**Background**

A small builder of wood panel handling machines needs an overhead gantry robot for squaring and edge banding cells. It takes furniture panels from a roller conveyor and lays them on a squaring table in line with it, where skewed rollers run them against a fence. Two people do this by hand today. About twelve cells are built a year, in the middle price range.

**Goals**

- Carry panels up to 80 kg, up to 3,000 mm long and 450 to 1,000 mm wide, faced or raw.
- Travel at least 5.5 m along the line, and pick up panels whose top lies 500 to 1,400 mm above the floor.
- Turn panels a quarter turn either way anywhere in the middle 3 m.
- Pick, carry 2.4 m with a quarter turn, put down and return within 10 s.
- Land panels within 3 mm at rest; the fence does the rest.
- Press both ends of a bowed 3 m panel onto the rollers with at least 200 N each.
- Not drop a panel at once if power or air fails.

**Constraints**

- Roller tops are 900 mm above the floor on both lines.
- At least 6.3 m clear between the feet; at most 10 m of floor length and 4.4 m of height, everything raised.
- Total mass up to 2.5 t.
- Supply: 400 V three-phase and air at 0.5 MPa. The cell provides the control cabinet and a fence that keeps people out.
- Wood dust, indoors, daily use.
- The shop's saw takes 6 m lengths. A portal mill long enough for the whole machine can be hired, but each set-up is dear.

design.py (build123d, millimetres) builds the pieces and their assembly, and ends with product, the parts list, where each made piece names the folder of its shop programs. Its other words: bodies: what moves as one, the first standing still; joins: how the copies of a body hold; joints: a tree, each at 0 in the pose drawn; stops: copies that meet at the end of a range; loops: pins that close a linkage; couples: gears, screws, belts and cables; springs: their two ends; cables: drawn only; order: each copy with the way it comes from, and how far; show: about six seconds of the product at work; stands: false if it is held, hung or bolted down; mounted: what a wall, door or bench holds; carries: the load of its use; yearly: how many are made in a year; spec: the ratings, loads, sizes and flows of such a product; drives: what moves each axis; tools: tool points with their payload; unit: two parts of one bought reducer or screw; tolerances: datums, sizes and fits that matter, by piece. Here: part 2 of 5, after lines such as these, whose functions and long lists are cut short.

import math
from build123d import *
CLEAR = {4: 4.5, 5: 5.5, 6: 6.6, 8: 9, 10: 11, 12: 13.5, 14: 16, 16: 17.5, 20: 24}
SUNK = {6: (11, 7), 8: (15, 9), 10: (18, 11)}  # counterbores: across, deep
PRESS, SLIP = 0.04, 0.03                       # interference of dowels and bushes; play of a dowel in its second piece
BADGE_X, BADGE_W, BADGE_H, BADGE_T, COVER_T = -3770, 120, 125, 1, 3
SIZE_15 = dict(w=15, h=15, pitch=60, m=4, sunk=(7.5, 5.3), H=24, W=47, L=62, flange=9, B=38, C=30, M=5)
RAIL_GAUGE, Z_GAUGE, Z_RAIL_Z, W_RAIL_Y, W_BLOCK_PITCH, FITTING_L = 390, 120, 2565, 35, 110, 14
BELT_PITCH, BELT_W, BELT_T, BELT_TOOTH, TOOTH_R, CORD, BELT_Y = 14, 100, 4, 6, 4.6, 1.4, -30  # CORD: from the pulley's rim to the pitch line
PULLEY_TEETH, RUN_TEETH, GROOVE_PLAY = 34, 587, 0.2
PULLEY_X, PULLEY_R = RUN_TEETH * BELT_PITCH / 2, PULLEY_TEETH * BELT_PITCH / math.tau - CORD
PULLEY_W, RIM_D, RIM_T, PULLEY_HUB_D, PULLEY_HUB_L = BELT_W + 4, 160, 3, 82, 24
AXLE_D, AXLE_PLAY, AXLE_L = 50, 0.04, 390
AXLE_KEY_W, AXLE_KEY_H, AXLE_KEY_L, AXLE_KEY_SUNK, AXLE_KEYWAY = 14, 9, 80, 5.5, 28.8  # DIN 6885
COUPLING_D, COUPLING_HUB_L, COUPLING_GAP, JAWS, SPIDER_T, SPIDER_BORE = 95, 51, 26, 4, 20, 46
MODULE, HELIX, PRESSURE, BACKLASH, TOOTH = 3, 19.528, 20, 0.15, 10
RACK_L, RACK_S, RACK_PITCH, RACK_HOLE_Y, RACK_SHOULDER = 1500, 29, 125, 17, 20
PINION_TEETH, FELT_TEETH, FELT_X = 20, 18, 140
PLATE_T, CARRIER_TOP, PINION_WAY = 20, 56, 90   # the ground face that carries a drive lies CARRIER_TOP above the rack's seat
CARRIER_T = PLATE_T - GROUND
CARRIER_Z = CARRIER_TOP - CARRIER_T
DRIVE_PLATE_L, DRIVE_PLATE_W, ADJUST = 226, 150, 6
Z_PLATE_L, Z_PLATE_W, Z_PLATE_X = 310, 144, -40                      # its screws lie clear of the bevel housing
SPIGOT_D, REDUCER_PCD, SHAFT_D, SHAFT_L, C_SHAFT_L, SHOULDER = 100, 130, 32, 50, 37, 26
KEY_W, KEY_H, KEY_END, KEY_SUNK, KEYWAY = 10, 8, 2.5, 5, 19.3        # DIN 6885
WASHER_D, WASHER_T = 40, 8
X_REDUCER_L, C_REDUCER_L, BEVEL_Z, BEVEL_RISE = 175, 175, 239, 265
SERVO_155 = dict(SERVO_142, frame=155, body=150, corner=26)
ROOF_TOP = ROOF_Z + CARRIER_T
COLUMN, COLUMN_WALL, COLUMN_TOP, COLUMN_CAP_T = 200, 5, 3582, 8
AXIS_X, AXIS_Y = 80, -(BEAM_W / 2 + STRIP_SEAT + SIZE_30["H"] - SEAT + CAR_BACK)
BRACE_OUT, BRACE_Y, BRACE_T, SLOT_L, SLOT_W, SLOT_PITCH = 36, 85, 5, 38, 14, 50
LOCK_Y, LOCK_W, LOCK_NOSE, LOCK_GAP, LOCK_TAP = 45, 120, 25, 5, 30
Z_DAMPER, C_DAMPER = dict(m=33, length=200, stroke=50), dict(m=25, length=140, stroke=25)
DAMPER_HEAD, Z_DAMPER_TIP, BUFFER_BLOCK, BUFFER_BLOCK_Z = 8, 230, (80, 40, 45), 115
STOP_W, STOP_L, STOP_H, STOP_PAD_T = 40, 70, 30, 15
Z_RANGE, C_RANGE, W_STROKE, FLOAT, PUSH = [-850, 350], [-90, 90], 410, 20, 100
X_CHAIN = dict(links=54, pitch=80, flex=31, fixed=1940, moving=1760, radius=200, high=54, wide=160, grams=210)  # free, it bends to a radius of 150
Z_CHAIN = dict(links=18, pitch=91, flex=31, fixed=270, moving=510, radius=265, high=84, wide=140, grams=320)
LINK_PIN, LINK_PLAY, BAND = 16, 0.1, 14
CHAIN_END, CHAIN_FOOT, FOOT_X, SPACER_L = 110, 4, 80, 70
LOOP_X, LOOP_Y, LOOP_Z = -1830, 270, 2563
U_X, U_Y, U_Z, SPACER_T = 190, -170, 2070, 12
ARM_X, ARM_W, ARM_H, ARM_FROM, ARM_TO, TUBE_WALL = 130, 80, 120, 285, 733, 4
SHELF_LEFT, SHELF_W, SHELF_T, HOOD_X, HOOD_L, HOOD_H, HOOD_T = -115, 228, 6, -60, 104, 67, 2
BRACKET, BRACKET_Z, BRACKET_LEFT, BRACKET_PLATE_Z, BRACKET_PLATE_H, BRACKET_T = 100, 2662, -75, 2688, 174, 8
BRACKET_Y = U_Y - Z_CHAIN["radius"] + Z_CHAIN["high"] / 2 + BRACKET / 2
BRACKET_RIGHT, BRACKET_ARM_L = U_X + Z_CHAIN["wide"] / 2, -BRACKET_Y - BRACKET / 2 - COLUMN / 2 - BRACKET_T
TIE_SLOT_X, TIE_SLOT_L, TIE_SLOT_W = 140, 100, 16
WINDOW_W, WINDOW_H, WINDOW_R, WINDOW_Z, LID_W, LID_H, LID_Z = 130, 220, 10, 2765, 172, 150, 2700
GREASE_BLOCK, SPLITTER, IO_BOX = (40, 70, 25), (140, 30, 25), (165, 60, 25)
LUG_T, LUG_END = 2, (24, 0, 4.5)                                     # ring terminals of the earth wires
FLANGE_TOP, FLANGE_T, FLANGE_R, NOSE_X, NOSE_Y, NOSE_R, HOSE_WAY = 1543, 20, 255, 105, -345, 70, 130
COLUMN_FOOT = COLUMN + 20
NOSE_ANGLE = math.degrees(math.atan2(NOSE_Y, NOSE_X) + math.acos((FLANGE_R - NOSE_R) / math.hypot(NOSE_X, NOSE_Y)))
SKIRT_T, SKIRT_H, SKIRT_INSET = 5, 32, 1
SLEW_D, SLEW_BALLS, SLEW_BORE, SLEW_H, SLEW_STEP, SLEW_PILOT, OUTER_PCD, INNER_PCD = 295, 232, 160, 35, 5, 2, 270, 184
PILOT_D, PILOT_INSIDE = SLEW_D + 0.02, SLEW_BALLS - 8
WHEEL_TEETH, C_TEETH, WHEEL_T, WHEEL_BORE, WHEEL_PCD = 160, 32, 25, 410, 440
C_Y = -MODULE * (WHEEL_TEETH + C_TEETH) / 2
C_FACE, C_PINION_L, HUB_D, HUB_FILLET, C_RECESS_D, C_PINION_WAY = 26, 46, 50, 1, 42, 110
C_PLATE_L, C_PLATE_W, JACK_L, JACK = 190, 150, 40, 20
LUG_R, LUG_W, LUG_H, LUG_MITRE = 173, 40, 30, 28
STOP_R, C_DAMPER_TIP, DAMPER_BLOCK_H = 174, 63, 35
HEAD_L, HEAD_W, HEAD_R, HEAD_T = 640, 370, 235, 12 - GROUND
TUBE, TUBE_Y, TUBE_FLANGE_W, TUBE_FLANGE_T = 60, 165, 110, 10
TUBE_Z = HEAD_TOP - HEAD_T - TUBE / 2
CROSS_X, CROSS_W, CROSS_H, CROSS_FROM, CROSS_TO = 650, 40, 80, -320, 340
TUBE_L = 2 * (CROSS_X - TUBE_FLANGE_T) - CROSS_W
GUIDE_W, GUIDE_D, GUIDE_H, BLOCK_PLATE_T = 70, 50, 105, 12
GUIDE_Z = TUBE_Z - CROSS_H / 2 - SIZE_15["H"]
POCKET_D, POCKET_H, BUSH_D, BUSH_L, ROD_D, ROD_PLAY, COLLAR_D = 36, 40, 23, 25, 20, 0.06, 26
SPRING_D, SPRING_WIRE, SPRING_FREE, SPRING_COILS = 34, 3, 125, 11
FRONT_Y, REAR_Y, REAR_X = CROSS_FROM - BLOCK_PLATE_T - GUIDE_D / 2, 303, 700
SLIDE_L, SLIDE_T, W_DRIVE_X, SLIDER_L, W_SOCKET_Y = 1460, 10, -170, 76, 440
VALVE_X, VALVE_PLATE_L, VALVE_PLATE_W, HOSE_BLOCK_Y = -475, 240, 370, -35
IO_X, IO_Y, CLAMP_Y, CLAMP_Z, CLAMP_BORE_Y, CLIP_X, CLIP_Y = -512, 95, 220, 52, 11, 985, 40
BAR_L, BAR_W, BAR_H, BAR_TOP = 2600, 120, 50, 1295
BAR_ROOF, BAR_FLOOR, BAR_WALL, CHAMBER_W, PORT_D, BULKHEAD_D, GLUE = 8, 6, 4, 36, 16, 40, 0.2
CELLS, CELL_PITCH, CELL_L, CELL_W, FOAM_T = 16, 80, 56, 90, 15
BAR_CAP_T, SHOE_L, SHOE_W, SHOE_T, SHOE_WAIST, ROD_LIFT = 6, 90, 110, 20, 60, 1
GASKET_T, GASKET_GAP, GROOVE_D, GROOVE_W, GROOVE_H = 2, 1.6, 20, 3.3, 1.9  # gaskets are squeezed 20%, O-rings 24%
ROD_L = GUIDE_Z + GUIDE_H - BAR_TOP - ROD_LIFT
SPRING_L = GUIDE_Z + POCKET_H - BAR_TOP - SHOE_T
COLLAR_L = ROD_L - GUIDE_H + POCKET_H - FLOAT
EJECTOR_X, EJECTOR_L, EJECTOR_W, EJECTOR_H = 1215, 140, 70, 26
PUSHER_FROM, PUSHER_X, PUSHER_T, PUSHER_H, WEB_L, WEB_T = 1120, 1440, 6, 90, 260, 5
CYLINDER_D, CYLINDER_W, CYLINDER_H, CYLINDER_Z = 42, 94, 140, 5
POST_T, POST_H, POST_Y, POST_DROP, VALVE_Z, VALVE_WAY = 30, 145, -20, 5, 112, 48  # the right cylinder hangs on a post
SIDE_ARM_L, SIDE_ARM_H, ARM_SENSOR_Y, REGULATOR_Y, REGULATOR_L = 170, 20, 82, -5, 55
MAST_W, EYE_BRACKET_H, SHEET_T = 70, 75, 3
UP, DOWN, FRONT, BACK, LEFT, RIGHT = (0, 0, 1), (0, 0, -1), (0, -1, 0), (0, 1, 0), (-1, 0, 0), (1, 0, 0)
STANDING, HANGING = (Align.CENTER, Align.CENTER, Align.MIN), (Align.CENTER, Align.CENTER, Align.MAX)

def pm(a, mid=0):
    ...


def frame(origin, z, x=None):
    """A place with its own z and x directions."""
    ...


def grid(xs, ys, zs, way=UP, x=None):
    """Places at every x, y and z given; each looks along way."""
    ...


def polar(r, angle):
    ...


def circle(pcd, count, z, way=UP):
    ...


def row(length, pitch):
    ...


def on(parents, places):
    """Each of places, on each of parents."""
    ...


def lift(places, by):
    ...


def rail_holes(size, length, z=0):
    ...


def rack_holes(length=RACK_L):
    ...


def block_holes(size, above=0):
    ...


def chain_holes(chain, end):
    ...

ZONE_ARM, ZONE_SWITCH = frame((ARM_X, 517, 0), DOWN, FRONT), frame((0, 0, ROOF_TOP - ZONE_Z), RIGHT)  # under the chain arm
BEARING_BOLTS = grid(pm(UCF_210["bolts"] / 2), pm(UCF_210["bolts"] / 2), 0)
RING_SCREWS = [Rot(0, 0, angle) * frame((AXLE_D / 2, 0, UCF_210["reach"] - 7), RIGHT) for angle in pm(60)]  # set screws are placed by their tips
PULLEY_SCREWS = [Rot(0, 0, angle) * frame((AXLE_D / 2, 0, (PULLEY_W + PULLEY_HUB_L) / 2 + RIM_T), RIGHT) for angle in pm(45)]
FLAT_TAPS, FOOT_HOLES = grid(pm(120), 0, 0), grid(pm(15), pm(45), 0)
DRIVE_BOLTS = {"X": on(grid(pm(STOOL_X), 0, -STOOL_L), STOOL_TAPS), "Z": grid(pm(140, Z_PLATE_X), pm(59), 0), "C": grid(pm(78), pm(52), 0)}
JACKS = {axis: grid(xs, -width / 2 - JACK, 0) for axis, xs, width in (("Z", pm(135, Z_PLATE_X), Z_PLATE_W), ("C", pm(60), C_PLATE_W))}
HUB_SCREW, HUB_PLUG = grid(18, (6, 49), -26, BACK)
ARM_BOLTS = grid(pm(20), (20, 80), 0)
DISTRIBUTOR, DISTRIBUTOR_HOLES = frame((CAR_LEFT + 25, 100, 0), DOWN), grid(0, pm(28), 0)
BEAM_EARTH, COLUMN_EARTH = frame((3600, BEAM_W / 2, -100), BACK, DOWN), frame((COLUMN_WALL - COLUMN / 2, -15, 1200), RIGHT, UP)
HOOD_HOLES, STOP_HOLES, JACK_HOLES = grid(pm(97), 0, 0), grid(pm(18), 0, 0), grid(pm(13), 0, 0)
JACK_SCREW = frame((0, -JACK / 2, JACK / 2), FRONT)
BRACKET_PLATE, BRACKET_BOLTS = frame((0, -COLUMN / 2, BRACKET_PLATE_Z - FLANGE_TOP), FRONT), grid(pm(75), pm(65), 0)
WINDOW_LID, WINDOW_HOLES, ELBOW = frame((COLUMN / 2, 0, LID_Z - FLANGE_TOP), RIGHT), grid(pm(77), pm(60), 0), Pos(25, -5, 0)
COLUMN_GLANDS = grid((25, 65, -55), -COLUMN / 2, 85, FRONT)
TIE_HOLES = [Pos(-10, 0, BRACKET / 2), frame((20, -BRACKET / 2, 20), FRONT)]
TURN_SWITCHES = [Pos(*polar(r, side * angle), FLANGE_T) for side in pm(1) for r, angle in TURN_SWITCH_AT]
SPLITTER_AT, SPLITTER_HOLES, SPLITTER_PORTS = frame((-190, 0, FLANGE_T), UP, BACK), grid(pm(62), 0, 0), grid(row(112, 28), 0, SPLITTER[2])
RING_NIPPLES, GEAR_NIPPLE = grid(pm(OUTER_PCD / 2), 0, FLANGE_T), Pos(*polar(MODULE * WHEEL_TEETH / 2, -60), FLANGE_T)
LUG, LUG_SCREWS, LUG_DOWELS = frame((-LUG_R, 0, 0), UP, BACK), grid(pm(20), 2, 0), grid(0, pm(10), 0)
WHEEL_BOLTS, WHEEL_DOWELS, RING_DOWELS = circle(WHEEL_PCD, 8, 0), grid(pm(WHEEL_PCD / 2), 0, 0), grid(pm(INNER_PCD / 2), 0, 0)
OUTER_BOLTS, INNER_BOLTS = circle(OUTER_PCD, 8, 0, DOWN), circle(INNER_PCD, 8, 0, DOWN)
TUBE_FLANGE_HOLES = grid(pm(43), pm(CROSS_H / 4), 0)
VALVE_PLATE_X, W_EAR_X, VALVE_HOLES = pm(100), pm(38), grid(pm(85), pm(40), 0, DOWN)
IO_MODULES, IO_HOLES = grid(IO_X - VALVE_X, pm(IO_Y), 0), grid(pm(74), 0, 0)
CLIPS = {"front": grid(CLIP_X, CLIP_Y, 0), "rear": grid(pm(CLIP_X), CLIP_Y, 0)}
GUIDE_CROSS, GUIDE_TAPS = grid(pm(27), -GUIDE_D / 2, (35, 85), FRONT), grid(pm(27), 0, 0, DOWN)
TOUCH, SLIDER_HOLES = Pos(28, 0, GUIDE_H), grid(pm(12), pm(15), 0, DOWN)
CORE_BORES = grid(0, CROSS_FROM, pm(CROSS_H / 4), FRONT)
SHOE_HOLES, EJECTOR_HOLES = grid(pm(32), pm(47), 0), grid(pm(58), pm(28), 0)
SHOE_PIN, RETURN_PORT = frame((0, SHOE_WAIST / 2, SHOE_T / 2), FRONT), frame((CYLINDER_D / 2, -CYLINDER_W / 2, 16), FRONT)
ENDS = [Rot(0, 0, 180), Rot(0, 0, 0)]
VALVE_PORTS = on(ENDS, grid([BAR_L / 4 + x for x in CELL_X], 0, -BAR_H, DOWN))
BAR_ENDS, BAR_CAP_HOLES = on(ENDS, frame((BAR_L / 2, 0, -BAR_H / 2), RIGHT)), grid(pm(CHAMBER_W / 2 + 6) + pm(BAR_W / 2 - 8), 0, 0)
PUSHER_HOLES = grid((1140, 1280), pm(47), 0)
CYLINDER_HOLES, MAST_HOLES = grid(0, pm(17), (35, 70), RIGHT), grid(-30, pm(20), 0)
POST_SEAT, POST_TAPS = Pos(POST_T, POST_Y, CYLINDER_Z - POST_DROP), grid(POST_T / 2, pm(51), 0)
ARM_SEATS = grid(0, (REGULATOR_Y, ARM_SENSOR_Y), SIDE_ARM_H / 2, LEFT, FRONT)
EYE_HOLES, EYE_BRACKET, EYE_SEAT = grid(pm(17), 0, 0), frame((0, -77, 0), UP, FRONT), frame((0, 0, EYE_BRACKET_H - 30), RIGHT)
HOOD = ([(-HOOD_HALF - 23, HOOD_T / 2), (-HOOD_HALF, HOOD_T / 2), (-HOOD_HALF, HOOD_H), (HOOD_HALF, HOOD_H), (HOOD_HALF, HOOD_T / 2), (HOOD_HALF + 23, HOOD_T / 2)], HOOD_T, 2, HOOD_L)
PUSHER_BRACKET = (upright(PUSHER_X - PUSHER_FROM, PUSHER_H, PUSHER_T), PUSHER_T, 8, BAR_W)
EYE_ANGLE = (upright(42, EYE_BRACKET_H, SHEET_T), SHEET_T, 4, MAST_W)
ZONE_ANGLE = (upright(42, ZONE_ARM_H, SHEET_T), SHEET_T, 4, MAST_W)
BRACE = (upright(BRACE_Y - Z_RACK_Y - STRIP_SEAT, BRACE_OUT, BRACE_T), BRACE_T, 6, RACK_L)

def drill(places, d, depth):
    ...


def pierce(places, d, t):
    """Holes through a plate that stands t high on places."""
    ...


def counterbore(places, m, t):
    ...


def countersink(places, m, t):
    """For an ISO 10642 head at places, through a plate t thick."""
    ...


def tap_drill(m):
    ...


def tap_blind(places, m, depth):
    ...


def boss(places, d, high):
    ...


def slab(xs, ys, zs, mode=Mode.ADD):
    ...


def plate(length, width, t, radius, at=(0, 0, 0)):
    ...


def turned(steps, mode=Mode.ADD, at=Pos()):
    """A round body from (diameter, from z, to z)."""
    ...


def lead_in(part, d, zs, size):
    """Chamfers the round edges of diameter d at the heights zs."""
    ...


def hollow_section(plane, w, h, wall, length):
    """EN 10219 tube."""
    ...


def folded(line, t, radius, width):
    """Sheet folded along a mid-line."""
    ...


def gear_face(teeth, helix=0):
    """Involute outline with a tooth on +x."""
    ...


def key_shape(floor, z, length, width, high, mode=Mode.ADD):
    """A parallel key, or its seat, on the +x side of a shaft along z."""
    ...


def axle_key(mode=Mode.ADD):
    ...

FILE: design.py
def make_zone_arm():
    with BuildPart() as p:
        folded(*ZONE_ANGLE)
        pierce(MAST_HOLES, CLEAR[5], SHEET_T)
        drill(ZONE_SWITCH, 12, SHEET_T)
    return p.part


def reducer_plate(axis, length, width, middle=0):
    """Centres a reducer by its 100 h7 spigot. It is set along its slots: by two jack screws to the backlash, or in line with the coupling."""
    with BuildPart() as p:
        with BuildSketch():
            with Locations((middle, 0)):
                RectangleRounded(length, width, 8)
            Circle(SPIGOT_D / 2, mode=Mode.SUBTRACT)
            with Locations(DRIVE_BOLTS[axis]):
                SlotCenterToCenter(ADJUST, CLEAR[10], rotation=90, mode=Mode.SUBTRACT)
        extrude(amount=PLATE_T)
        lead_in(p, SPIGOT_D, [PLATE_T], 0.5)
        counterbore(circle(REDUCER_PCD, 4, PLATE_T, DOWN), 8, PLATE_T)
    return p.part


def make_drive_plate():
    return reducer_plate("X", DRIVE_PLATE_L, DRIVE_PLATE_W)


def make_z_drive_plate():
    return reducer_plate("Z", Z_PLATE_L, Z_PLATE_W, Z_PLATE_X)


def make_end_washer():
    with BuildPart() as p:
        Cylinder(WASHER_D / 2, WASHER_T, align=STANDING)
        lead_in(p, WASHER_D, [WASHER_T], 1)
        countersink(Pos(0, 0, WASHER_T), 10, WASHER_T)
    return p.part


def make_chain_arm():
    with BuildPart() as p:
        hollow_section(Plane.XZ, ARM_W, ARM_H, TUBE_WALL, ARM_FROM - ARM_TO)
        pierce(lift(ARM_BOLTS, -ARM_H / 2), CLEAR[6], TUBE_WALL)
        drill(on(Pos(-ARM_X, -ARM_FROM, -ARM_H / 2) * ZONE_ARM, MAST_HOLES), 5, TUBE_WALL)
    return p.part


def make_chain_shelf():
    right = ARM_X + ARM_W / 2
    with BuildPart() as p:
        plate(right - SHELF_LEFT, SHELF_W, SHELF_T, 8, ((right + SHELF_LEFT) / 2, 0, 0))
        drill(on(Pos(LOOP_X - AXIS_X, 0, LOOP_Z - ROOF_TOP - ARM_H), chain_holes(X_CHAIN, "moving")), 6, SHELF_T)
        pierce(on(frame((HOOD_X, 0, 0), UP, BACK), HOOD_HOLES), 5, SHELF_T)
    return p.part


def make_chain_hood():
    with BuildPart() as p:
        folded(*HOOD)
        pierce(HOOD_HOLES, CLEAR[5], HOOD_T)
    return p.part


def make_chain_spacer():
    with BuildPart() as p:
        plate(SPACER_L, Z_CHAIN["wide"], SPACER_T, 6)
        pierce(FOOT_HOLES, CLEAR[6], SPACER_T)
    return p.part


# ---------------------------------------------------------------- column
def make_column_tube():
    with BuildPart() as p:
        hollow_section(Plane.XY.offset(PLATE_T), COLUMN, COLUMN, COLUMN_WALL, COLUMN_TOP - FLANGE_TOP - PLATE_T)
        with BuildSketch(Plane.YZ.offset(COLUMN / 2)):
            with Locations((0, WINDOW_Z - FLANGE_TOP)):
                RectangleRounded(WINDOW_W, WINDOW_H, WINDOW_R)
        extrude(amount=-COLUMN_WALL, mode=Mode.SUBTRACT)
        drill([*on(WINDOW_LID, WINDOW_HOLES), COLUMN_EARTH], 5, COLUMN_WALL)
        drill(on(BRACKET_PLATE, BRACKET_BOLTS), CLEAR[6], COLUMN_WALL)
        drill(COLUMN_GLANDS, 20, COLUMN_WALL)
    return p.part


def make_column_foot():  # the flange is screwed to it, so that each is milled by itself
    with BuildPart() as p:
        plate(COLUMN_FOOT, COLUMN_FOOT, PLATE_T, 20)
        pierce(Pos(), HOSE_WAY, PLATE_T)
        drill(INNER_BOLTS, 10, PLATE_T)
        pierce(RING_DOWELS, 8 - PRESS, PLATE_T)
    return p.part


def make_rack_brace():  # closes the rack's strip to a box with the column, and takes the service lock
    with BuildPart() as p:
        folded(*BRACE)
        with BuildSketch():
            with Locations(grid(LOCK_Y - BRACE_Y, row(RACK_L - SLOT_PITCH, SLOT_PITCH), 0)):
                SlotOverall(SLOT_L, SLOT_W, rotation=90)
        extrude(amount=BRACE_T, mode=Mode.SUBTRACT)
    return p.part


def make_column_cap():
    with BuildPart() as p:
        with BuildSketch():
            RectangleRounded(COLUMN, COLUMN, 2 * COLUMN_WALL)
            with GridLocations(110, 0, 2, 1):  # a sling goes round the bridge between the slots
                RectangleRounded(55, 165, 10, mode=Mode.SUBTRACT)
        extrude(amount=COLUMN_CAP_T)
    return p.part


def flange_outline(inset):
    with BuildSketch() as outline:
        with BuildLine():
            nose = CenterArc((NOSE_X, NOSE_Y), NOSE_R - inset, -90, 90 + NOSE_ANGLE)
            round_end = CenterArc((0, 0), FLANGE_R - inset, NOSE_ANGLE, 90 - NOSE_ANGLE)
            Line((0, NOSE_Y - NOSE_R + inset), nose @ 0)
            Line(nose @ 1, round_end @ 0)
            mirror(about=Plane.YZ)
        make_face()
    return outline.sketch


def make_column_flange():
    with BuildPart() as p:
        extrude(flange_outline(0), FLANGE_T, dir=UP)
        with BuildSketch():  # pilot of the slewing ring
            Circle(PILOT_D / 2)
            Circle(PILOT_INSIDE / 2, mode=Mode.SUBTRACT)
        extrude(amount=SLEW_PILOT, mode=Mode.SUBTRACT)
        pierce(Pos(), HOSE_WAY, FLANGE_T)
        pierce(Pos(0, C_Y), C_PINION_WAY, FLANGE_T)
        pierce(on(Pos(0, C_Y), DRIVE_BOLTS["C"]), 10, FLANGE_T)
        pierce(on(on(Pos(0, C_Y), JACKS["C"]), JACK_HOLES) + lift(on(SPLITTER_AT, SPLITTER_HOLES), -FLANGE_T), 5, FLANGE_T)
        drill(OUTER_BOLTS, 10, FLANGE_T)
        counterbore(lift(INNER_BOLTS, -FLANGE_T), 10, FLANGE_T)
        pierce(RING_DOWELS, 8 + SLIP, FLANGE_T)
        drill([*RING_NIPPLES, GEAR_NIPPLE], 6, FLANGE_T)
        drill(TURN_SWITCHES, 12, FLANGE_T)
    return p.part


def make_damper_block():
    with BuildPart() as p:
        Box(STOP_W, STOP_W, DAMPER_BLOCK_H, align=STANDING)
        drill(frame((STOP_W / 2, 0, DAMPER_BLOCK_H / 2), RIGHT), C_DAMPER["m"], STOP_W)
    return p.part


def make_skirt_half():
    with BuildPart() as p:
        extrude(flange_outline(SKIRT_INSET), SKIRT_H / 2, both=True)
        extrude(flange_outline(SKIRT_INSET + SKIRT_T), SKIRT_H / 2, both=True, mode=Mode.SUBTRACT)
        split(bisect_by=Plane.YZ)
    return p.part


def make_stop_pad():
    with BuildPart() as p:
        Box(STOP_L, STOP_W, STOP_PAD_T, align=STANDING)
        pierce(STOP_HOLES, 10, STOP_PAD_T)
    return p.part


def make_stop_block():
    with BuildPart() as p:
        Box(STOP_L, STOP_W, STOP_H, align=STANDING)
        counterbore(STOP_HOLES, 10, STOP_H)
    return p.part


def make_window_cover():
    with BuildPart() as p:
        plate(LID_W, LID_H, COVER_T, 6)
        pierce(WINDOW_HOLES, CLEAR[5], COVER_T)
        pierce(ELBOW, 20.5, COVER_T)
    return p.part


def make_bracket_plate():
    with BuildPart() as p:
        plate(COLUMN - 4, BRACKET_PLATE_H, BRACKET_T, 6)
        pierce(BRACKET_BOLTS, CLEAR[6], BRACKET_T)
        pierce(Pos(0, BRACKET_Z - BRACKET_PLATE_Z), 20, BRACKET_T)  # vents the arm
        with BuildSketch():
            with Locations((70, -10)):
                SlotOverall(45, 24, rotation=90)
        extrude(amount=BRACKET_T, mode=Mode.SUBTRACT)
    return p.part


def make_bracket_arm():
    with BuildPart() as p:
        hollow_section(Plane.XY, BRACKET, BRACKET, TUBE_WALL, BRACKET_ARM_L)
    return p.part


def make_bracket_tube():
    with BuildPart() as p:
        hollow_section(Plane.YZ.offset(BRACKET_LEFT), BRACKET, BRACKET, TUBE_WALL, BRACKET_RIGHT - BRACKET_LEFT)
        with BuildSketch(Plane((TIE_SLOT_X, 0, BRACKET / 2))):
            SlotOverall(TIE_SLOT_L, TIE_SLOT_W)
        extrude(amount=-TUBE_WALL, mode=Mode.SUBTRACT)
        drill(TIE_HOLES, 25, TUBE_WALL)
        drill(on(frame((U_X, U_Y - BRACKET_Y, U_Z - BRACKET_Z), FRONT, UP), chain_holes(Z_CHAIN, "moving")), CLEAR[6], TUBE_WALL)
    return p.part


def make_c_drive_plate():
    return reducer_plate("C", C_PLATE_L, C_PLATE_W)


def make_jack_block():
    with BuildPart() as p:
        Box(JACK_L, JACK, JACK, align=STANDING)
        pierce(JACK_HOLES, CLEAR[5], JACK)
        drill(JACK_SCREW, 8, JACK)
    return p.part


def keyed_bore(length):
    pierce(Pos(), SHAFT_D, length)
    slab((0, KEYWAY), pm(KEY_W / 2), (0, length), Mode.SUBTRACT)


def make_c_pinion():
    with BuildPart() as p:
        extrude(gear_face(C_TEETH), C_FACE, dir=UP)
        Cylinder(HUB_D / 2, C_PINION_L, align=STANDING)
        fillet(p.edges().filter_by(GeomType.CIRCLE).filter_by(lambda e: abs(2 * e.radius - HUB_D) < 0.001).sort_by(Axis.Z)[0], HUB_FILLET)
        pierce(Pos(), C_RECESS_D, WASHER_T)
        with Locations((0, 0, C_PINION_L)):
            Cone(SHAFT_D / 2, SHAFT_D / 2 + 1, 1, align=HANGING, mode=Mode.SUBTRACT)
        keyed_bore(C_PINION_L)
    return p.part


# ---------------------------------------------------------------- head
def make_ring_gear():
    with BuildPart() as p:
        extrude(gear_face(WHEEL_TEETH), WHEEL_T, dir=UP)
        pierce(Pos(), WHEEL_BORE, WHEEL_T)
        counterbore(WHEEL_BOLTS, 8, WHEEL_T)
        pierce(WHEEL_DOWELS, 8 + SLIP, WHEEL_T)
    return p.part


def make_head_plate():
    with BuildPart() as p:
        with BuildSketch():
            RectangleRounded(HEAD_L, HEAD_W, 15)
            Circle(HEAD_R)
            Circle(HOSE_WAY / 2, mode=Mode.SUBTRACT)
        extrude(amount=HEAD_T)
        drill(INNER_BOLTS, CLEAR[10], HEAD_T)
        pierce(WHEEL_BOLTS, 8, HEAD_T)
        pierce(on(LUG, LUG_SCREWS), 10, HEAD_T)
        pierce(WHEEL_DOWELS + RING_DOWELS + on(LUG, LUG_DOWELS), 8 - PRESS, HEAD_T)
    return p.part


def lug_flank(y):
    """Half the lug's length, y outward of its middle."""
    mitre = math.radians(LUG_MITRE)
    return (LUG_R + y) * math.tan(mitre) - (C_DAMPER_TIP - C_DAMPER["stroke"] / 2) / math.cos(mitre)


def make_turn_lug():
    with BuildPart() as p:
        with BuildSketch():
            Trapezoid(2 * lug_flank(LUG_W / 2), LUG_W, 90 - LUG_MITRE, rotation=180)
        extrude(amount=LUG_H)
        counterbore(LUG_SCREWS, 10, LUG_H)
        pierce(LUG_DOWELS, 8 + SLIP, LUG_H)
    return p.part


def make_head_tube():
    with BuildPart() as p:
        hollow_section(Plane.YZ.offset(-TUBE_L / 2), TUBE, TUBE, TUBE_WALL, TUBE_L)
        drill(grid([VALVE_X + x for x in VALVE_PLATE_X] + [W_DRIVE_X + x for x in W_EAR_X], 0, -TUBE / 2, DOWN), 4, TUBE_WALL)
    return p.part


def make_tube_flange():
    with BuildPart() as p:
        plate(TUBE_FLANGE_W, CROSS_H, TUBE_FLANGE_T, 6)
        pierce(TUBE_FLANGE_HOLES, CLEAR[8], TUBE_FLANGE_T)
    return p.part


def cross_section():
    """40 x 80 profile with 8 mm T-slots; its outer face is closed."""
    slot = [(-4, 1), (-4, -4), (-7, -4), (-7, -9), (-5, -12), (5, -12), (7, -9), (7, -4), (4, -4), (4, 1)]
    mouths = [Location((0, CROSS_H / 2), 0), Location((0, -CROSS_H / 2), 180), *(Location((-CROSS_W / 2, z), 90) for z in pm(CROSS_H / 4))]
    with BuildSketch() as section:
        RectangleRounded(CROSS_W, CROSS_H, 3)
        with Locations(mouths):
            Polygon(*slot, align=None, mode=Mode.SUBTRACT)
        RectangleRounded(32, 18, 2, mode=Mode.SUBTRACT)
        with GridLocations(0, CROSS_H / 2, 1, 2):
            Circle(tap_drill(8) / 2, mode=Mode.SUBTRACT)
            with Locations((13.5, 0)):
                RectangleRounded(6, 15, 2, mode=Mode.SUBTRACT)
    return section.sketch


def make_cross_member():
    with BuildPart() as p:
        extrude(Plane.XZ.offset(-CROSS_TO) * cross_section(), CROSS_TO - CROSS_FROM)
        drill(CORE_BORES, 8, 22)
    return p.part


def make_valve_plate():
    with BuildPart() as p:
        plate(VALVE_PLATE_L, VALVE_PLATE_W, SHEET_T, 8)
        pierce(grid(VALVE_PLATE_X, pm(TUBE_Y), 0), CLEAR[4], SHEET_T)
        drill(VALVE_HOLES, CLEAR[5], SHEET_T)
        pierce(on(IO_MODULES, IO_HOLES), 4, SHEET_T)
    return p.part


def make_block_plate():
    with BuildPart() as p:
        slab(pm(GUIDE_W / 2), (-BLOCK_PLATE_T, 0), (0, GUIDE_H))
        countersink(on(Pos(0, -CROSS_FROM - BLOCK_PLATE_T, TUBE_Z - GUIDE_Z), CORE_BORES), 8, BLOCK_PLATE_T)
        drill(on(Pos(0, GUIDE_D / 2 - BLOCK_PLATE_T), GUIDE_CROSS), 6, BLOCK_PLATE_T)
    return p.part


def make_guide_block():
    with BuildPart() as p:
        Box(GUIDE_W, GUIDE_D, GUIDE_H, align=STANDING)
        pierce(Pos(), BUSH_D, GUIDE_H)
        pierce(Pos(), POCKET_D, POCKET_H)
        lead_in(p, BUSH_D, [GUIDE_H], 0.5)
        drill(GUIDE_CROSS, CLEAR[6], GUIDE_D)
        tap_blind(GUIDE_TAPS, 6, 14)
        tap_blind(TOUCH, 4, 10)
    return p.part

def make_slide_bar():
    with BuildPart() as p:
        with BuildSketch() as outline:
            Rectangle(SLIDE_L, GUIDE_W)
            with Locations(grid(pm(CROSS_X), 0, 0)):  # an arm to the second block on each rail
                Rectangle(GUIDE_D, W_BLOCK_PITCH + 25, align=(Align.CENTER, Align.MAX))
            fillet(outline.vertices(), 5)
        extrude(amount=SLIDE_T)
        pierce(grid(pm(REAR_X), 0, 0), POCKET_D, SLIDE_T)
        drill(on(grid(pm(REAR_X), 0, 0, UP, BACK), GUIDE_TAPS), CLEAR[6], SLIDE_T)
        drill(on(grid(pm(CROSS_X), (0, -W_BLOCK_PITCH), SIZE_15["H"], DOWN, BACK), block_holes(SIZE_15)) + on(Pos(W_DRIVE_X, 0), SLIDER_HOLES), CLEAR[5], SLIDE_T)
    return p.part


def make_float_rod():
    with BuildPart() as p:
        Cylinder(COLLAR_D / 2, COLLAR_L, align=STANDING)
        Cylinder((ROD_D - ROD_PLAY) / 2, ROD_L, align=STANDING)
        lead_in(p, ROD_D - ROD_PLAY, [ROD_L], 1)
        lead_in(p, COLLAR_D, [0], 0.5)
        tap_blind(Pos(0, 0, ROD_L), 10, 21)
        pierce(Pos(0, 0, -ROD_LIFT) * SHOE_PIN, 8 - PRESS, SHOE_WAIST)
    return p.part


def make_float_spring():
    with BuildPart() as p:
        Cylinder(SPRING_D / 2, SPRING_L, align=STANDING)
        pierce(Pos(), SPRING_D - 2 * SPRING_WIRE, SPRING_L)
    return p.part


def make_rod_shoe():
    """The rod rocks on a pin, so that a panel under one end of the bar can't jam the guides."""
    with BuildPart() as p:
        with BuildSketch():
            RectangleRounded(SHOE_L, SHOE_W, 6)
            with GridLocations(0, SHOE_W, 1, 2):
                RectangleRounded(36, SHOE_W - SHOE_WAIST, 6, mode=Mode.SUBTRACT)
            SlotCenterToCenter(1, COLLAR_D + 0.2, mode=Mode.SUBTRACT)
        extrude(amount=SHOE_T)
        pierce(SHOE_HOLES, CLEAR[5], SHOE_T)
        pierce(SHOE_PIN, 8 + SLIP, SHOE_WAIST)
    return p.part


def bar_section():
    """A vacuum chamber between two dry ones that take the screws; y = 0 is the middle of the height."""
    room, mid = BAR_H - BAR_ROOF - BAR_FLOOR, (BAR_FLOOR - BAR_ROOF) / 2
    dry = (BAR_W - CHAMBER_W) / 2 - 2 * BAR_WALL
    with BuildSketch() as section:
        RectangleRounded(BAR_W, BAR_H, 2)
        with Locations((0, mid)):
            RectangleRounded(CHAMBER_W, room, 2, mode=Mode.SUBTRACT)
            with GridLocations((BAR_W + CHAMBER_W) / 2, 0, 2, 1):
                RectangleRounded(dry, room, 2, mode=Mode.SUBTRACT)
        with GridLocations(BAR_W, 20, 2, 2):
            Rectangle(2.4, 4, mode=Mode.SUBTRACT)
        with Locations(BAR_CAP_HOLES):
            Circle(5.5)
            Circle(tap_drill(5) / 2, mode=Mode.SUBTRACT)
    return section.sketch


def suction_bar(rod_x, more_taps):
    ejectors = grid(pm(EJECTOR_X), 0, 0)
    with BuildPart() as p:
        extrude(Plane((-BAR_L / 2, 0, -BAR_H / 2), BACK, RIGHT) * bar_section(), BAR_L)
        drill(on(grid(pm(rod_x), 0, 0), SHOE_HOLES) + on(ejectors, EJECTOR_HOLES) + more_taps, 5, BAR_ROOF)
        drill(ejectors, PORT_D, BAR_ROOF)
        drill(VALVE_PORTS, 10, BAR_FLOOR)
        drill(Pos(), BULKHEAD_D, BAR_H)
        drill(on(BAR_ENDS, BAR_CAP_HOLES), 5, 16)
    return p.part


def make_front_suction_bar():
    return suction_bar(CROSS_X, on(ENDS, PUSHER_HOLES) + on(EYE_BRACKET, MAST_HOLES) + CLIPS["front"])


def make_rear_suction_bar():
    return suction_bar(REAR_X, CLIPS["rear"])


def make_bulkhead():
    """A plug, glued flush into a cross bore that cuts into both walls of the chamber; its thread takes a handle."""
    with BuildPart() as p:
        Cylinder((BULKHEAD_D - GLUE) / 2, BAR_H, align=STANDING)
        lead_in(p, BULKHEAD_D - GLUE, [BAR_H], 0.5)
        tap_blind(frame((0, 0, 0), DOWN), 6, 12)
    return p.part


def bar_end(t):
    with BuildPart() as p:
        plate(BAR_W, BAR_H, t, 2)
        pierce(BAR_CAP_HOLES, CLEAR[5], t)
    return p.part


def make_bar_cap():
    return bar_end(BAR_CAP_T)


def make_cap_gasket():
    return bar_end(GASKET_T)


def make_suction_foam():
    with BuildPart() as p:
        with BuildSketch():
            RectangleRounded(BAR_L / 2 - 1, BAR_W - 4, 2)
            with GridLocations(CELL_PITCH, 0, CELLS, 1):
                RectangleRounded(CELL_L, CELL_W, 12, mode=Mode.SUBTRACT)
        extrude(amount=FOAM_T)
    return p.part


def make_pusher_bracket():
    with BuildPart() as p:
        folded(*PUSHER_BRACKET)
        with BuildSketch(Plane((EJECTOR_X - PUSHER_X, 0, 0))):
            RectangleRounded(EJECTOR_L + 4, EJECTOR_W + 4, 6)
        extrude(amount=PUSHER_T, mode=Mode.SUBTRACT)
        pierce(on(Pos(-PUSHER_X, 0), PUSHER_HOLES), CLEAR[5], PUSHER_T)
        drill(on(Pos(0, 0, CYLINDER_Z), CYLINDER_HOLES), 6, PUSHER_T)
    return p.part


def make_pusher_web():
    high = PUSHER_H - PUSHER_T - 6
    with BuildPart() as p:
        with BuildSketch():
            Polygon((-WEB_L, 0), (-10, 0), (0, 10), (0, high), (-10, high), (-60, 30), (-WEB_L, 10), align=None)
        extrude(amount=WEB_T)
    return p.part


def make_pusher_post():
    """x = 0 lies on the bracket; the cylinder's valve reaches through it."""
    with BuildPart() as p:
        slab((0, POST_T), pm(BAR_W / 2), (0, POST_H))
        counterbore(on(Pos(0, 0, CYLINDER_Z), CYLINDER_HOLES), 6, POST_T)
        pierce(on(Pos(-POST_T, 0) * POST_SEAT, CYLINDER_HOLES), 6, POST_T)
        drill(POST_SEAT * frame((0, 0, VALVE_Z), RIGHT), VALVE_WAY, POST_T)
        tap_blind(lift(POST_TAPS, POST_H), 6, 14)
    return p.part


def make_side_arm():
    """Holds the edge sensor out beside the bar, and the pusher's regulator."""
    with BuildPart() as p:
        slab((0, POST_T), (-BAR_W / 2, SIDE_ARM_L - BAR_W / 2), (0, SIDE_ARM_H))
        pierce(POST_TAPS, CLEAR[6], SIDE_ARM_H)
        drill(on(ARM_SEATS, EYE_HOLES), CLEAR[5], POST_T)
    return p.part


def make_sensor_bracket():
    with BuildPart() as p:
        folded(*EYE_ANGLE)
        pierce(MAST_HOLES, CLEAR[5], SHEET_T)
        drill(on(EYE_SEAT, EYE_HOLES), CLEAR[5], SHEET_T)
    return p.part


# ---------------------------------------------------------------- standard parts
ACROSS_FLATS = {6: 10, 8: 13, 10: 16, 12: 18, 14: 21, 16: 24, 20: 30}


def hexagon(flats, low, high, mode=Mode.ADD):
    with BuildSketch(Plane.XY.offset(low)) as outline:
        RegularPolygon(flats / 2, 6, major_radius=False)
    extrude(outline.sketch, high - low, mode=mode)


def make_standard(name):
    """A screw, nut, washer, rod, dowel or O-ring, by its name."""
    kind, size = name.split()
    m, _, length = size.lstrip("M").partition("x")
    m, length = int(m), float(length or 0)
    with BuildPart() as p:
        if kind in ("ISO4762", "ISO4017", "ISO7380", "ISO10642", "ISO4026", "ROD"):
            Cylinder(m / 2, length, align=HANGING)
        if kind == "ISO4762":
            Cylinder({4: 7, 5: 8.5, 6: 10, 8: 13, 10: 16, 12: 18}[m] / 2, m, align=STANDING)
            hexagon(round(0.8 * m), 0.45 * m, m, Mode.SUBTRACT)
        elif kind == "ISO4017":
            hexagon(ACROSS_FLATS[m], 0, {6: 4, 8: 5.3, 10: 6.4, 14: 8.8, 16: 10, 20: 12.5}[m])
        elif kind == "ISO7380":
            Cone(0.875 * m, 0.5 * m, 0.55 * m, align=STANDING)
            hexagon(round(0.65 * m), 0.2 * m, m, Mode.SUBTRACT)
        elif kind == "ISO10642":
            Cone(m / 2, 1.12 * m, 0.62 * m, align=HANGING)
            hexagon(round(0.6 * m), -0.4 * m, 0, Mode.SUBTRACT)
        elif kind == "ISO4026":
            hexagon(m / 2, -0.4 * m, 0, Mode.SUBTRACT)
        elif kind in ("ISO4032", "ISO4035", "ISO7040"):
            hexagon(ACROSS_FLATS[m], 0, m / 2 if kind == "ISO4035" else {6: 5.2, 20: 18}[m])
            if kind == "ISO7040":
                boss(Pos(), ACROSS_FLATS[m] - 1, m + 1)
            pierce(Pos(), m, m + 1)
        elif kind == "ORING":
            Torus((m + length) / 2, length / 2)
        elif kind == "ISO7089":
            bore, outside, t = {10: (10.5, 20, 2), 16: (17, 30, 3), 20: (21, 37, 3)}[m]
            Cylinder(outside / 2, t, align=STANDING)
            pierce(Pos(), bore, t)
        elif kind == "ISO2338":
            Cylinder(m / 2, length, align=STANDING)
            lead_in(p, m, [0, length], m / 10)
    return p.part


def make_t_nut(m):
    """For an 8 mm slot; z = 0 is the profile's face."""
    with BuildPart() as p:
        with BuildSketch(Plane.YZ):
            Polygon((-3.8, -1), (-3.8, -4), (-6.8, -4), (-6.8, -8.5), (-5.5, -10), (5.5, -10), (6.8, -8.5), (6.8, -4), (3.8, -4), (3.8, -1), align=None)
        extrude(amount=10, both=True)
        drill(Pos(), m, 10)
    return p.part


def make_buffer(d, length, m):
    with BuildPart() as p:
        Cylinder(d / 2, length, align=STANDING)
        fillet(p.edges().sort_by(Axis.Z)[-1], d / 8)
        Cylinder(m / 2, 10, align=HANGING)
    return p.part


def make_bush():
    with BuildPart() as p:
        Cylinder((BUSH_D + PRESS) / 2, BUSH_L, align=STANDING)
        lead_in(p, BUSH_D + PRESS, [0, BUSH_L], 0.5)
        pierce(Pos(), ROD_D, BUSH_L)
    return p.part


def make_gland(m):
    with BuildPart() as p:
        turned([(m, -7, 0), (m + 3, 0, m + 4)])
        fillet(p.edges().sort_by(Axis.Z)[-1], 3)
        hexagon(m + 4, 0, 5)
        pierce(Pos(0, 0, -7), m - 5, m + 11)
    return p.part


def make_grommet():
    with BuildPart() as p:
        turned([(14.2, -CARRIER_T, 0), (20, 0, 2)])
        pierce(Pos(0, 0, -PLATE_T), 10.5, PLATE_T + 2)
    return p.part


def make_earth_lug():
    with BuildPart() as p:
        Cylinder(6, LUG_T, align=STANDING)
        slab((0, 14), pm(3), (0, LUG_T))
        boss(frame(LUG_END, LEFT), 8, 14)
        pierce(Pos(), 5.3, LUG_T)
    return p.part


def make_grease_nipple(nozzle=0):
    with BuildPart() as p:
        turned([(6, -6, 0), (4.5, -nozzle, 8), (6.5, 8, 12)])
        hexagon(9, 0, 4)
    return p.part


def make_damper(m, length, stroke):
    """The tip is the origin."""
    with BuildPart() as p:
        turned([(m, -length, -stroke - DAMPER_HEAD), (10, -length, 0), (m - 6, -DAMPER_HEAD, 0)])
        lead_in(p, m - 6, [0], 2)
    return p.part


def make_plunger():
    with BuildPart() as p:
        turned([(12, -PLATE_T - 2, 25), (20, -PLATE_T, 0), (33, 25, 50)])
        lead_in(p, 12, [-PLATE_T - 2], 1.5)
        fillet(p.edges().sort_by(Axis.Z)[-1], 6)
        hexagon(22, 0, 10)
    return p.part


def make_distributor():
    with BuildPart() as p:
        plate(*GREASE_BLOCK, 2)
        boss(frame((-GREASE_BLOCK[0] / 2, 0, 15), LEFT), 6.5, 14)  # nipple
        pierce(DISTRIBUTOR_HOLES, CLEAR[6], GREASE_BLOCK[2])
    return p.part


def make_hose_clamp():
    with BuildPart() as p:
        plate(30, 40, CLAMP_Z + 10, 3)
        for y, d in zip(pm(CLAMP_BORE_Y), (8, 10)):
            drill(frame((15, y, CLAMP_Z), RIGHT), d, 30)
        pierce(Pos(), CLEAR[4], 25)
        pierce(Pos(0, 0, 25), 9, CLAMP_Z)
    return p.part


def make_cable_clip():
    with BuildPart() as p:
        plate(30, 34, 12, 3, (0, -5, 0))
        drill(frame((15, -12, 6), RIGHT), 5.5, 30)
        pierce(Pos(), CLEAR[5], 12)
    return p.part


# ---------------------------------------------------------------- bought guides and drives
def rail_section(size, play=0):
    w, h = size["w"] / 2 + play, size["h"]
    half = [(w, 0), (w, 0.3 * h + play), (w - h / 8, 0.42 * h + play), (w - h / 8, 0.6 * h - play), (w, 0.72 * h - play), (w, 0.92 * h + play), (w - h / 12, h + play)]
    with BuildSketch(Plane.YZ) as section:
        Polygon(*half, *[(-y, z) for y, z in half[::-1]], align=None)
    return section.sketch


def make_rail(size, length):
    with BuildPart() as p:
        extrude(rail_section(size), length / 2, both=True)
        pierce(rail_holes(size, length), CLEAR[size["m"]], size["h"])
        drill(rail_holes(size, length, size["h"]), *size["sunk"])
    return p.part


def make_ball_block(size):
    high, wide, body = size["H"], size["W"], 0.37 * size["L"]
    with BuildPart() as p:
        slab(pm(body), pm(wide / 2), (high - size["flange"], high))
        slab(pm(size["L"] / 2), pm(0.32 * wide), (high / 6, high - 2))  # ball returns and wipers
        extrude(rail_section(size, 0.02), size["L"], both=True, mode=Mode.SUBTRACT)
        drill(block_holes(size), size["M"], size["flange"])
        boss(frame((size["L"] / 2, 0, (high + size["h"]) / 2), RIGHT), (high - size["h"]) / 2, FITTING_L)  # grease fitting
    return p.part


def make_rack():
    """The pitch line is the x axis; the teeth look toward -y."""
    lean, flank = math.tan(math.radians(HELIX)), math.tan(math.radians(PRESSURE)) / math.cos(math.radians(HELIX))
    gap = [(s * (TOOTH / 4 - y * flank), y) for s, y in ((-1, -MODULE), (-1, 1.25 * MODULE), (1, 1.25 * MODULE), (1, -MODULE))]
    teeth = [(x + dx - lean * RACK_S / 2, y) for x in row(RACK_L + 3 * TOOTH, TOOTH) for dx, y in gap]
    with BuildPart() as p:
        with BuildSketch():
            Polygon(*teeth, (teeth[-1][0], RACK_S - MODULE), (teeth[0][0], RACK_S - MODULE), align=None)
        extrude(amount=RACK_S * math.hypot(1, lean), dir=Vector(lean, 0, 1).normalized())
        Box(RACK_L, 4 * RACK_S, 4 * RACK_S, mode=Mode.INTERSECT)
        counterbore(rack_holes(), 8, RACK_S)
    return p.part


def helical_teeth(teeth, low, high):
    """Left-hand teeth; one looks along +y at the middle of the rack's width."""
    twist = -math.degrees(math.tan(math.radians(HELIX)) * math.tau / (teeth * TOOTH))
    face = Location((0, 0, low), 90 + twist * (low - RACK_S / 2)) * gear_face(teeth, HELIX)
    add(Solid.extrude_linear_with_rotation(face, (0, 0, low), (0, 0, high - low), twist * (high - low)))


def make_rack_pinion():
    with BuildPart() as p:
        with Locations((0, 0, 1)):
            helical_teeth(PINION_TEETH, -1, RACK_S + 1)
        Cylinder(HUB_D / 2, SHAFT_L + 1, align=STANDING)
        keyed_bore(SHAFT_L + 1)
    return p.part


def make_felt_pinion():
    with BuildPart() as p:
        helical_teeth(FELT_TEETH, 0, RACK_S)
        pierce(Pos(), 12.1, RACK_S)
    return p.part


def make_felt_axle():
    with BuildPart() as p:
        turned([(18, -4, -0.2), (12, -0.2, RACK_S + 0.2), (10, CARRIER_Z, CARRIER_Z + 15)])
        hexagon(17, RACK_S + 0.2, CARRIER_Z)
        pierce(Pos(0, 0, -4), 4.5, CARRIER_Z + 19)
    return p.part


def make_key(shaft):
    with BuildPart() as p:
        key_shape(SHAFT_D / 2 - KEY_SUNK, 0, shaft - 2 * KEY_END, KEY_W, KEY_H)
    return p.part


def make_pulley_key():
    with BuildPart() as p:
        axle_key()
    return p.part


def make_belt():
    half, half_turn = math.sqrt(TOOTH_R ** 2 - (BELT_TOOTH - TOOTH_R) ** 2), PULLEY_TEETH // 2
    straight = [(Pos(PULLEY_X - k * BELT_PITCH, 0), PULLEY_R) for k in range(RUN_TEETH + 1)]
    wrapped = [(Pos(-PULLEY_X, 0) * Rot(0, 0, 180 * k / half_turn), math.sqrt(PULLEY_R ** 2 - half ** 2)) for k in range(1, half_turn)]
    teeth = [[(end * at * Pos(point)).position for point in ((half, root), (0, PULLEY_R - BELT_TOOTH), (-half, root))] for end in ENDS for at, root in straight + wrapped]
    inside = Wire([edge for tooth, after in zip(teeth, teeth[1:] + teeth[:1]) for edge in (Edge.make_three_point_arc(*tooth), Edge.make_line(tooth[2], after[0]))])
    back = SlotCenterToCenter(2 * PULLEY_X, 2 * (PULLEY_R + BELT_T)).wire()
    with BuildPart() as p:
        extrude(Pos(0, 0, -BELT_W / 2) * Face(back, [inside]), BELT_W, dir=UP, clean=False)
    return p.part


def make_pulley():
    """A groove and the keyway look along +x."""
    with BuildPart() as p:
        with BuildSketch():
            Circle(PULLEY_R)
            with PolarLocations(PULLEY_R, PULLEY_TEETH):
                SlotOverall(2 * (BELT_TOOTH + GROOVE_PLAY), 2 * (TOOTH_R + GROOVE_PLAY), mode=Mode.SUBTRACT)
        extrude(amount=PULLEY_W / 2, both=True)
        boss(grid(0, 0, (-PULLEY_W / 2 - RIM_T, PULLEY_W / 2)), RIM_D, RIM_T)
        boss(Pos(0, 0, PULLEY_W / 2 + RIM_T), PULLEY_HUB_D, PULLEY_HUB_L)
        Cylinder(AXLE_D / 2, AXLE_L, mode=Mode.SUBTRACT)
        lead_in(p, AXLE_D, (-PULLEY_W / 2 - RIM_T, PULLEY_W / 2 + RIM_T + PULLEY_HUB_L), 1)
        slab((0, AXLE_KEYWAY), pm(AXLE_KEY_W / 2), pm(AXLE_L / 2), Mode.SUBTRACT)
        pierce(lift(PULLEY_SCREWS, -1), 10, PULLEY_HUB_D / 2)
    return p.part


def make_bearing_housing(square, flange, body, high, ring, balls, **_):
    with BuildPart() as p:
        plate(square, square, flange, 16)
        Cylinder(body / 2, high, align=STANDING)
        fillet(p.edges().sort_by(Axis.Z)[-1], 8)
        boss(frame((body / 2 - 2, 0, balls + 3), RIGHT), 7, 13)  # grease nipple
        turned([(ring + 0.1, 0, high), (84, high - 5, high)], Mode.SUBTRACT)
        with Locations((0, 0, balls)):
            Torus(ring / 2 + 3, 6.05, mode=Mode.SUBTRACT)
        pierce(BEARING_BOLTS, CLEAR[14], flange)
    return p.part


def make_bearing_ring(ring, balls, reach, **_):
    with BuildPart() as p:
        turned([(ring, 3, reach)])
        with Locations((0, 0, balls)):
            Torus(ring / 2 + 3, 6)  # the row of balls
        pierce(Pos(), AXLE_D, reach)
        lead_in(p, AXLE_D, (3, reach), 1)
        pierce(lift(RING_SCREWS, -1), 10, 10)
    return p.part


def coupling_ring(low, high, count, turn):
    """Sectors of the ring in which the jaws of both hubs and the spider's arms lie side by side."""
    half = 45 / JAWS
    with BuildSketch(Plane.XY.offset(low)) as sectors:
        with PolarLocations(0, count, turn):
            Polygon(polar(15, -half), polar(COUPLING_D, -half), polar(COUPLING_D, half), polar(15, half), align=None)
        Circle(COUPLING_D / 2, mode=Mode.INTERSECT)
        Circle(SPIDER_BORE / 2 + 4, mode=Mode.SUBTRACT)
    extrude(sectors.sketch, high - low)


def make_coupling_hub():
    """z = 0 lies on the shaft's shoulder."""
    with BuildPart() as p:
        Cylinder(COUPLING_D / 2, COUPLING_HUB_L, align=STANDING)
        coupling_ring(COUPLING_HUB_L, COUPLING_HUB_L + (COUPLING_GAP + SPIDER_T) / 2, JAWS, 90 / JAWS)
        Cone(SHAFT_D / 2 + 1.5, SHAFT_D / 2, 1.5, align=STANDING, mode=Mode.SUBTRACT)
        keyed_bore(COUPLING_HUB_L)
    return p.part


def make_coupling_spider():
    with BuildPart() as p:
        Cylinder(SPIDER_BORE / 2 + 4, SPIDER_T)
        coupling_ring(*pm(SPIDER_T / 2), 2 * JAWS, 0)
        Cylinder(SPIDER_BORE / 2, SPIDER_T, mode=Mode.SUBTRACT)
    return p.part


def rotor_steps(servo, gap=0):
    """Shaft, magnet pack, brake disc and encoder disc; with a gap, the room for them."""
    body, length = servo["body"], servo["length"]
    steps = [(0.55 * body, 0.15 * length, 0.7 * length), (0.65 * body, 0.82 * length, 0.87 * length), (0.35 * body, length + 8, length + 12)]
    return [(servo["shaft"] + gap / 10, -servo["reach"], length + 10), *((d + 2 * gap, a - gap / 5, b + gap / 5) for d, a, b in steps)]


def motor_plugs(servo):
    """Power and encoder socket, on the +y side."""
    return grid(pm(0.18 * servo["body"]), servo["body"] / 2 + 28, servo["length"] - 25, BACK)


def make_servo(servo):
    with BuildPart() as p:
        plate(servo["frame"], servo["frame"], servo["flange"], 6)
        with BuildSketch():
            Rectangle(servo["body"], servo["body"])
            with GridLocations(servo["body"], servo["body"], 2, 2):  # ways for the key to the flange screws
                RectangleRounded(2 * servo["corner"], 2 * servo["corner"], servo["m"] - 1, mode=Mode.SUBTRACT)
        extrude(amount=servo["length"])
        plate(0.6 * servo["body"], 0.6 * servo["body"], servo["cap"], 12, (0, 0, servo["length"]))
        chamfer(p.edges().group_by(Axis.Z)[-1], 4)
        slab(pm(14), pm(1, -servo["body"] / 2), pm(servo["length"] / 6, servo["length"] / 2))  # rating plate
        Cylinder((servo["spigot"] - SLIP) / 2, 3, align=HANGING)
        boss(lift(motor_plugs(servo), -40), 0.19 * servo["body"], 40)
        pierce(circle(servo["pcd"], 4, 0), CLEAR[servo["m"]], servo["flange"])
        turned(rotor_steps(servo, 0.5), Mode.SUBTRACT)
    return p.part


def make_rotor(servo):
    with BuildPart() as p:
        turned(rotor_steps(servo))
    return p.part


def output_end(square):
    """Flange, spigot and the room of the planet carrier; z = 0 is the mounting face."""
    plate(square, square, 18, 6)
    Cylinder((SPIGOT_D - SLIP) / 2, 12, align=HANGING)
    pierce(circle(REDUCER_PCD, 4, 0), 8, 18)
    turned([(40.05, -12, 30), (82, 29.9, 60.1)], Mode.SUBTRACT)


def motor_end(servo, at, reach):
    """Seat of the motor, room for the clamping hub, a way to its screw, and the bore of the input shaft."""
    drill(lift(at * HUB_PLUG, 20), 12, 55)
    turned([(servo["spigot"], -4, 0), (56, -60.1, 0), (20.05, -reach, 0)], Mode.SUBTRACT, at)
    drill(on(at, circle(servo["pcd"], 4, 0)), servo["m"], 18)


def make_planetary(servo, barrel, length):
    with BuildPart() as p:
        turned([(110, 0, 30), (barrel, 30, length - 18), (barrel + 4, 72, 80)])
        plate(servo["frame"], servo["frame"], 18, 6, (0, 0, length - 18))
        output_end(120)
        motor_end(servo, Pos(0, 0, length), length - 60)
    return p.part


BEVEL_MOTOR = frame((-BEVEL_RISE, 0, BEVEL_Z), LEFT, BACK)


def make_bevel_reducer():
    with BuildPart() as p:
        slab((-155, 80), pm(85), pm(75, BEVEL_Z))
        fillet(p.edges().filter_by(Axis.Z).group_by(Axis.X)[-1], 40)
        chamfer(p.edges().filter_by(Axis.Z).group_by(Axis.X)[0], 12)
        slab((-75, -62), pm(60), (BEVEL_Z, BEVEL_Z + 83))
        for y in pm(85):
            slab((-135, -85), pm(6, y), pm(55, BEVEL_Z), Mode.SUBTRACT)
        slab((18 - BEVEL_RISE, -155), pm(48), pm(52, BEVEL_Z))
        slab((-BEVEL_RISE, 18 - BEVEL_RISE), pm(SERVO_155["frame"] / 2), pm(SERVO_155["frame"] / 2, BEVEL_Z))
        Cylinder(55, BEVEL_Z, align=STANDING)
        output_end(120)
        turned([(30.05, 60, BEVEL_Z), (124, BEVEL_Z - 40, BEVEL_Z + 30), (60, BEVEL_Z, BEVEL_Z + 75)], Mode.SUBTRACT)
        motor_end(SERVO_155, BEVEL_MOTOR, BEVEL_RISE - 30)
        drill(circle(84, 4, BEVEL_Z + 75), 5, 14)
    return p.part


def make_screw_plug():
    with BuildPart() as p:
        Cylinder(6, 10, align=HANGING)
        hexagon(6, -5, 0, Mode.SUBTRACT)
    return p.part


def make_reducer_cap():
    with BuildPart() as p:
        turned([(59.9, -6, 0), (108, 0, 10), (50, 10, 16)])
        lead_in(p, 108, [10], 3)
        pierce(circle(84, 4, 0), CLEAR[5], 10)
    return p.part


def make_reducer_output(shaft, bevel=False):
    end = -SHOULDER - shaft
    with BuildPart() as p:
        turned([(SHAFT_D, end, -SHOULDER), (40, -SHOULDER, 30), (80, 30, 60)])
        lead_in(p, SHAFT_D, [end], 1)
        if bevel:
            turned([(30, 60, BEVEL_Z - 39), (110, BEVEL_Z - 39, BEVEL_Z - 21)])
        else:
            drill(Pos(0, 0, 60), 20.5, 25)  # the sun runs between the planets
        key_shape(SHAFT_D / 2 - KEY_SUNK, end + shaft / 2, shaft - 2 * KEY_END, KEY_W, KEY_H, Mode.SUBTRACT)
        drill(frame((0, 0, end), DOWN), 10, 22)
    return p.part


def make_reducer_input(servo, reach, bevel=False):
    """Clamping hub and sun shaft; z = 0 is the motor's flange."""
    with BuildPart() as p:
        turned([(50, -60, -10), (20, -reach, -60)])
        if bevel:
            turned([(40, -reach, 25 - reach)])
        drill(Pos(), servo["shaft"], servo["reach"] + 2)
        slab((0, 25), pm(1), (-42, -10), Mode.SUBTRACT)
        drill(HUB_SCREW, 6, 24)
        drill(HUB_SCREW, CLEAR[6], 6)
        pierce(HUB_SCREW, SUNK[6][0], 20)
    return p.part


def make_slewing_outer():
    with BuildPart() as p:
        Cylinder(SLEW_D / 2, SLEW_H, align=STANDING)
        lead_in(p, SLEW_D, [0, SLEW_H], 0.5)
        pierce(Pos(), SLEW_BALLS + 2, SLEW_H)
        with Locations((0, 0, (SLEW_H - SLEW_STEP) / 2)):
            Torus(SLEW_BALLS / 2, 7.1, mode=Mode.SUBTRACT)
        counterbore(lift(OUTER_BOLTS, -SLEW_H), 10, SLEW_H)
        track = (SLEW_H - SLEW_STEP) / 2
        pierce(grid(pm(OUTER_PCD / 2), 0, track - 3), 5, SLEW_H)  # grease ways, from the top face to the balls
        drill(on(ENDS, frame((OUTER_PCD / 2, 0, track), RIGHT)), 3, (OUTER_PCD - SLEW_BALLS) / 2)
    return p.part


def make_slewing_inner():
    with BuildPart() as p:
        Cylinder(SLEW_BALLS / 2 - 1, SLEW_H, align=STANDING)
        with Locations((0, 0, (SLEW_H + SLEW_STEP) / 2)):
            Torus(SLEW_BALLS / 2, 7)  # the row of balls
        pierce(Pos(), SLEW_BORE, SLEW_H)
        drill(INNER_BOLTS, 10, 24)
        pierce(RING_DOWELS, 8 + SLIP, 24)
    return p.part


W_DEPTH = TUBE_Z - TUBE / 2 - GUIDE_Z


def make_spacing_axis():
    room = (REAR_Y - W_STROKE - SLIDER_L / 2, REAR_Y + SLIDER_L / 2)
    with BuildPart() as p:
        slab(pm(30), (-TUBE_Y - 20, room[1] + 15), (-26, 0))
        for y in pm(TUBE_Y):
            slab(pm(46), pm(15, y), (-6, 0))
        slab(pm(19), room, (-26, -6), Mode.SUBTRACT)
        boss(frame((0, room[0], -16), BACK), 10, room[1] - room[0])   # ball screw
        slab(pm(28), (room[1] + 15, room[1] + 130), pm(28, -16))      # motor
        boss(frame((-40, W_SOCKET_Y, -16), RIGHT), 14, 80)            # bus and power sockets
        drill(grid(W_EAR_X, pm(TUBE_Y), 0), CLEAR[4], 6)
    return p.part


def make_spacing_slider():
    with BuildPart() as p:
        slab(pm(18.95), pm(SLIDER_L / 2), (0, W_DEPTH - 6.5))
        drill(frame((0, SLIDER_L / 2, W_DEPTH - 16), BACK), 10.1, SLIDER_L)
        drill(SLIDER_HOLES, 5, 10)
    return p.part


def make_pusher_cylinder():
    """Guided cylinder, bore 25; x = 0 is its mounting face."""
    middle = Pos(CYLINDER_D / 2, 0)
    with BuildPart() as p:
        plate(CYLINDER_D, CYLINDER_W, CYLINDER_H, 3, (CYLINDER_D / 2, 0, 0))
        for y in pm(32):
            slab(pm(3, CYLINDER_D), pm(3, y), (0, CYLINDER_H), Mode.SUBTRACT)  # switch slots
        turned([(12.1, 0, 10), (25.1, 10, 22 + PUSH)], Mode.SUBTRACT, middle)
        pierce(on(middle, grid(0, pm(34), 0)), 16.1, CYLINDER_H)
        pierce(CYLINDER_HOLES, CLEAR[6], CYLINDER_D)
        drill(frame((0, 0, VALVE_Z), LEFT), 10, 7)
        boss(RETURN_PORT, 12, 14)  # push-in fitting
    return p.part


def make_pusher_ram():
    with BuildPart() as p:
        plate(CYLINDER_D - 4, CYLINDER_W - 2, 10, 3, (0, 0, -16))
        turned([(12, -6, 10 + PUSH), (25, 10 + PUSH, 22 + PUSH)])
        boss(grid(0, pm(34), -6), 16, CYLINDER_H + 4)
        drill(frame((0, 0, -16), DOWN), 8, 12)
    return p.part


# ---------------------------------------------------------------- bought chains, pneumatics and electrics
def chain_bands(chain, length, bore_x=None, pin_x=None):
    """Both side bands: a hinge's outer leaf has the bore, its inner leaf the pin."""
    high, middle = chain["high"], (chain["wide"] - BAND) / 2
    hinges = [(x, leaf) for x, leaf in ((bore_x, 1), (pin_x, -1)) if x is not None]
    for side in pm(1):
        with BuildSketch(Plane.XZ.offset(side * middle)) as band:
            Rectangle(length, high, align=(Align.MIN, Align.CENTER))
            with Locations([(x, 0) for x, _ in hinges]):
                Circle(high / 2)
        extrude(band.sketch, BAND / 2, both=True)
        for x, leaf in hinges:
            with BuildSketch(Plane.XZ.offset(side * (middle + leaf * LINK_PLAY))) as room:
                with Locations((x, 0)):
                    Circle(high / 2 + 0.5)
                    Rectangle(1.5 * high * math.tan(math.radians(chain["flex"] / 2)), high + 2)
            extrude(room.sketch, -side * leaf * BAND, mode=Mode.SUBTRACT)
            with Locations(frame((x, -side * middle, 0), FRONT)):
                Cylinder(LINK_PIN / 2 + LINK_PLAY * (leaf > 0), BAND, mode=Mode.SUBTRACT if leaf > 0 else Mode.ADD)


def make_chain_link(chain):
    pitch, inside, between = chain["pitch"], chain["high"] - 20, chain["wide"] - 2 * BAND
    with BuildPart() as p:
        chain_bands(chain, pitch, bore_x=0, pin_x=pitch)
        with Locations(grid(pitch / 2, 0, pm(inside / 2 + 3))):  # cross bars and their clips
            Box(30, between - 1, 6)
            Box(14, between + 2, 6)
        with Locations(grid(pitch / 2, pm(18), 0)):  # dividers between power, signals and air
            Box(12, 3, inside)
    return p.part
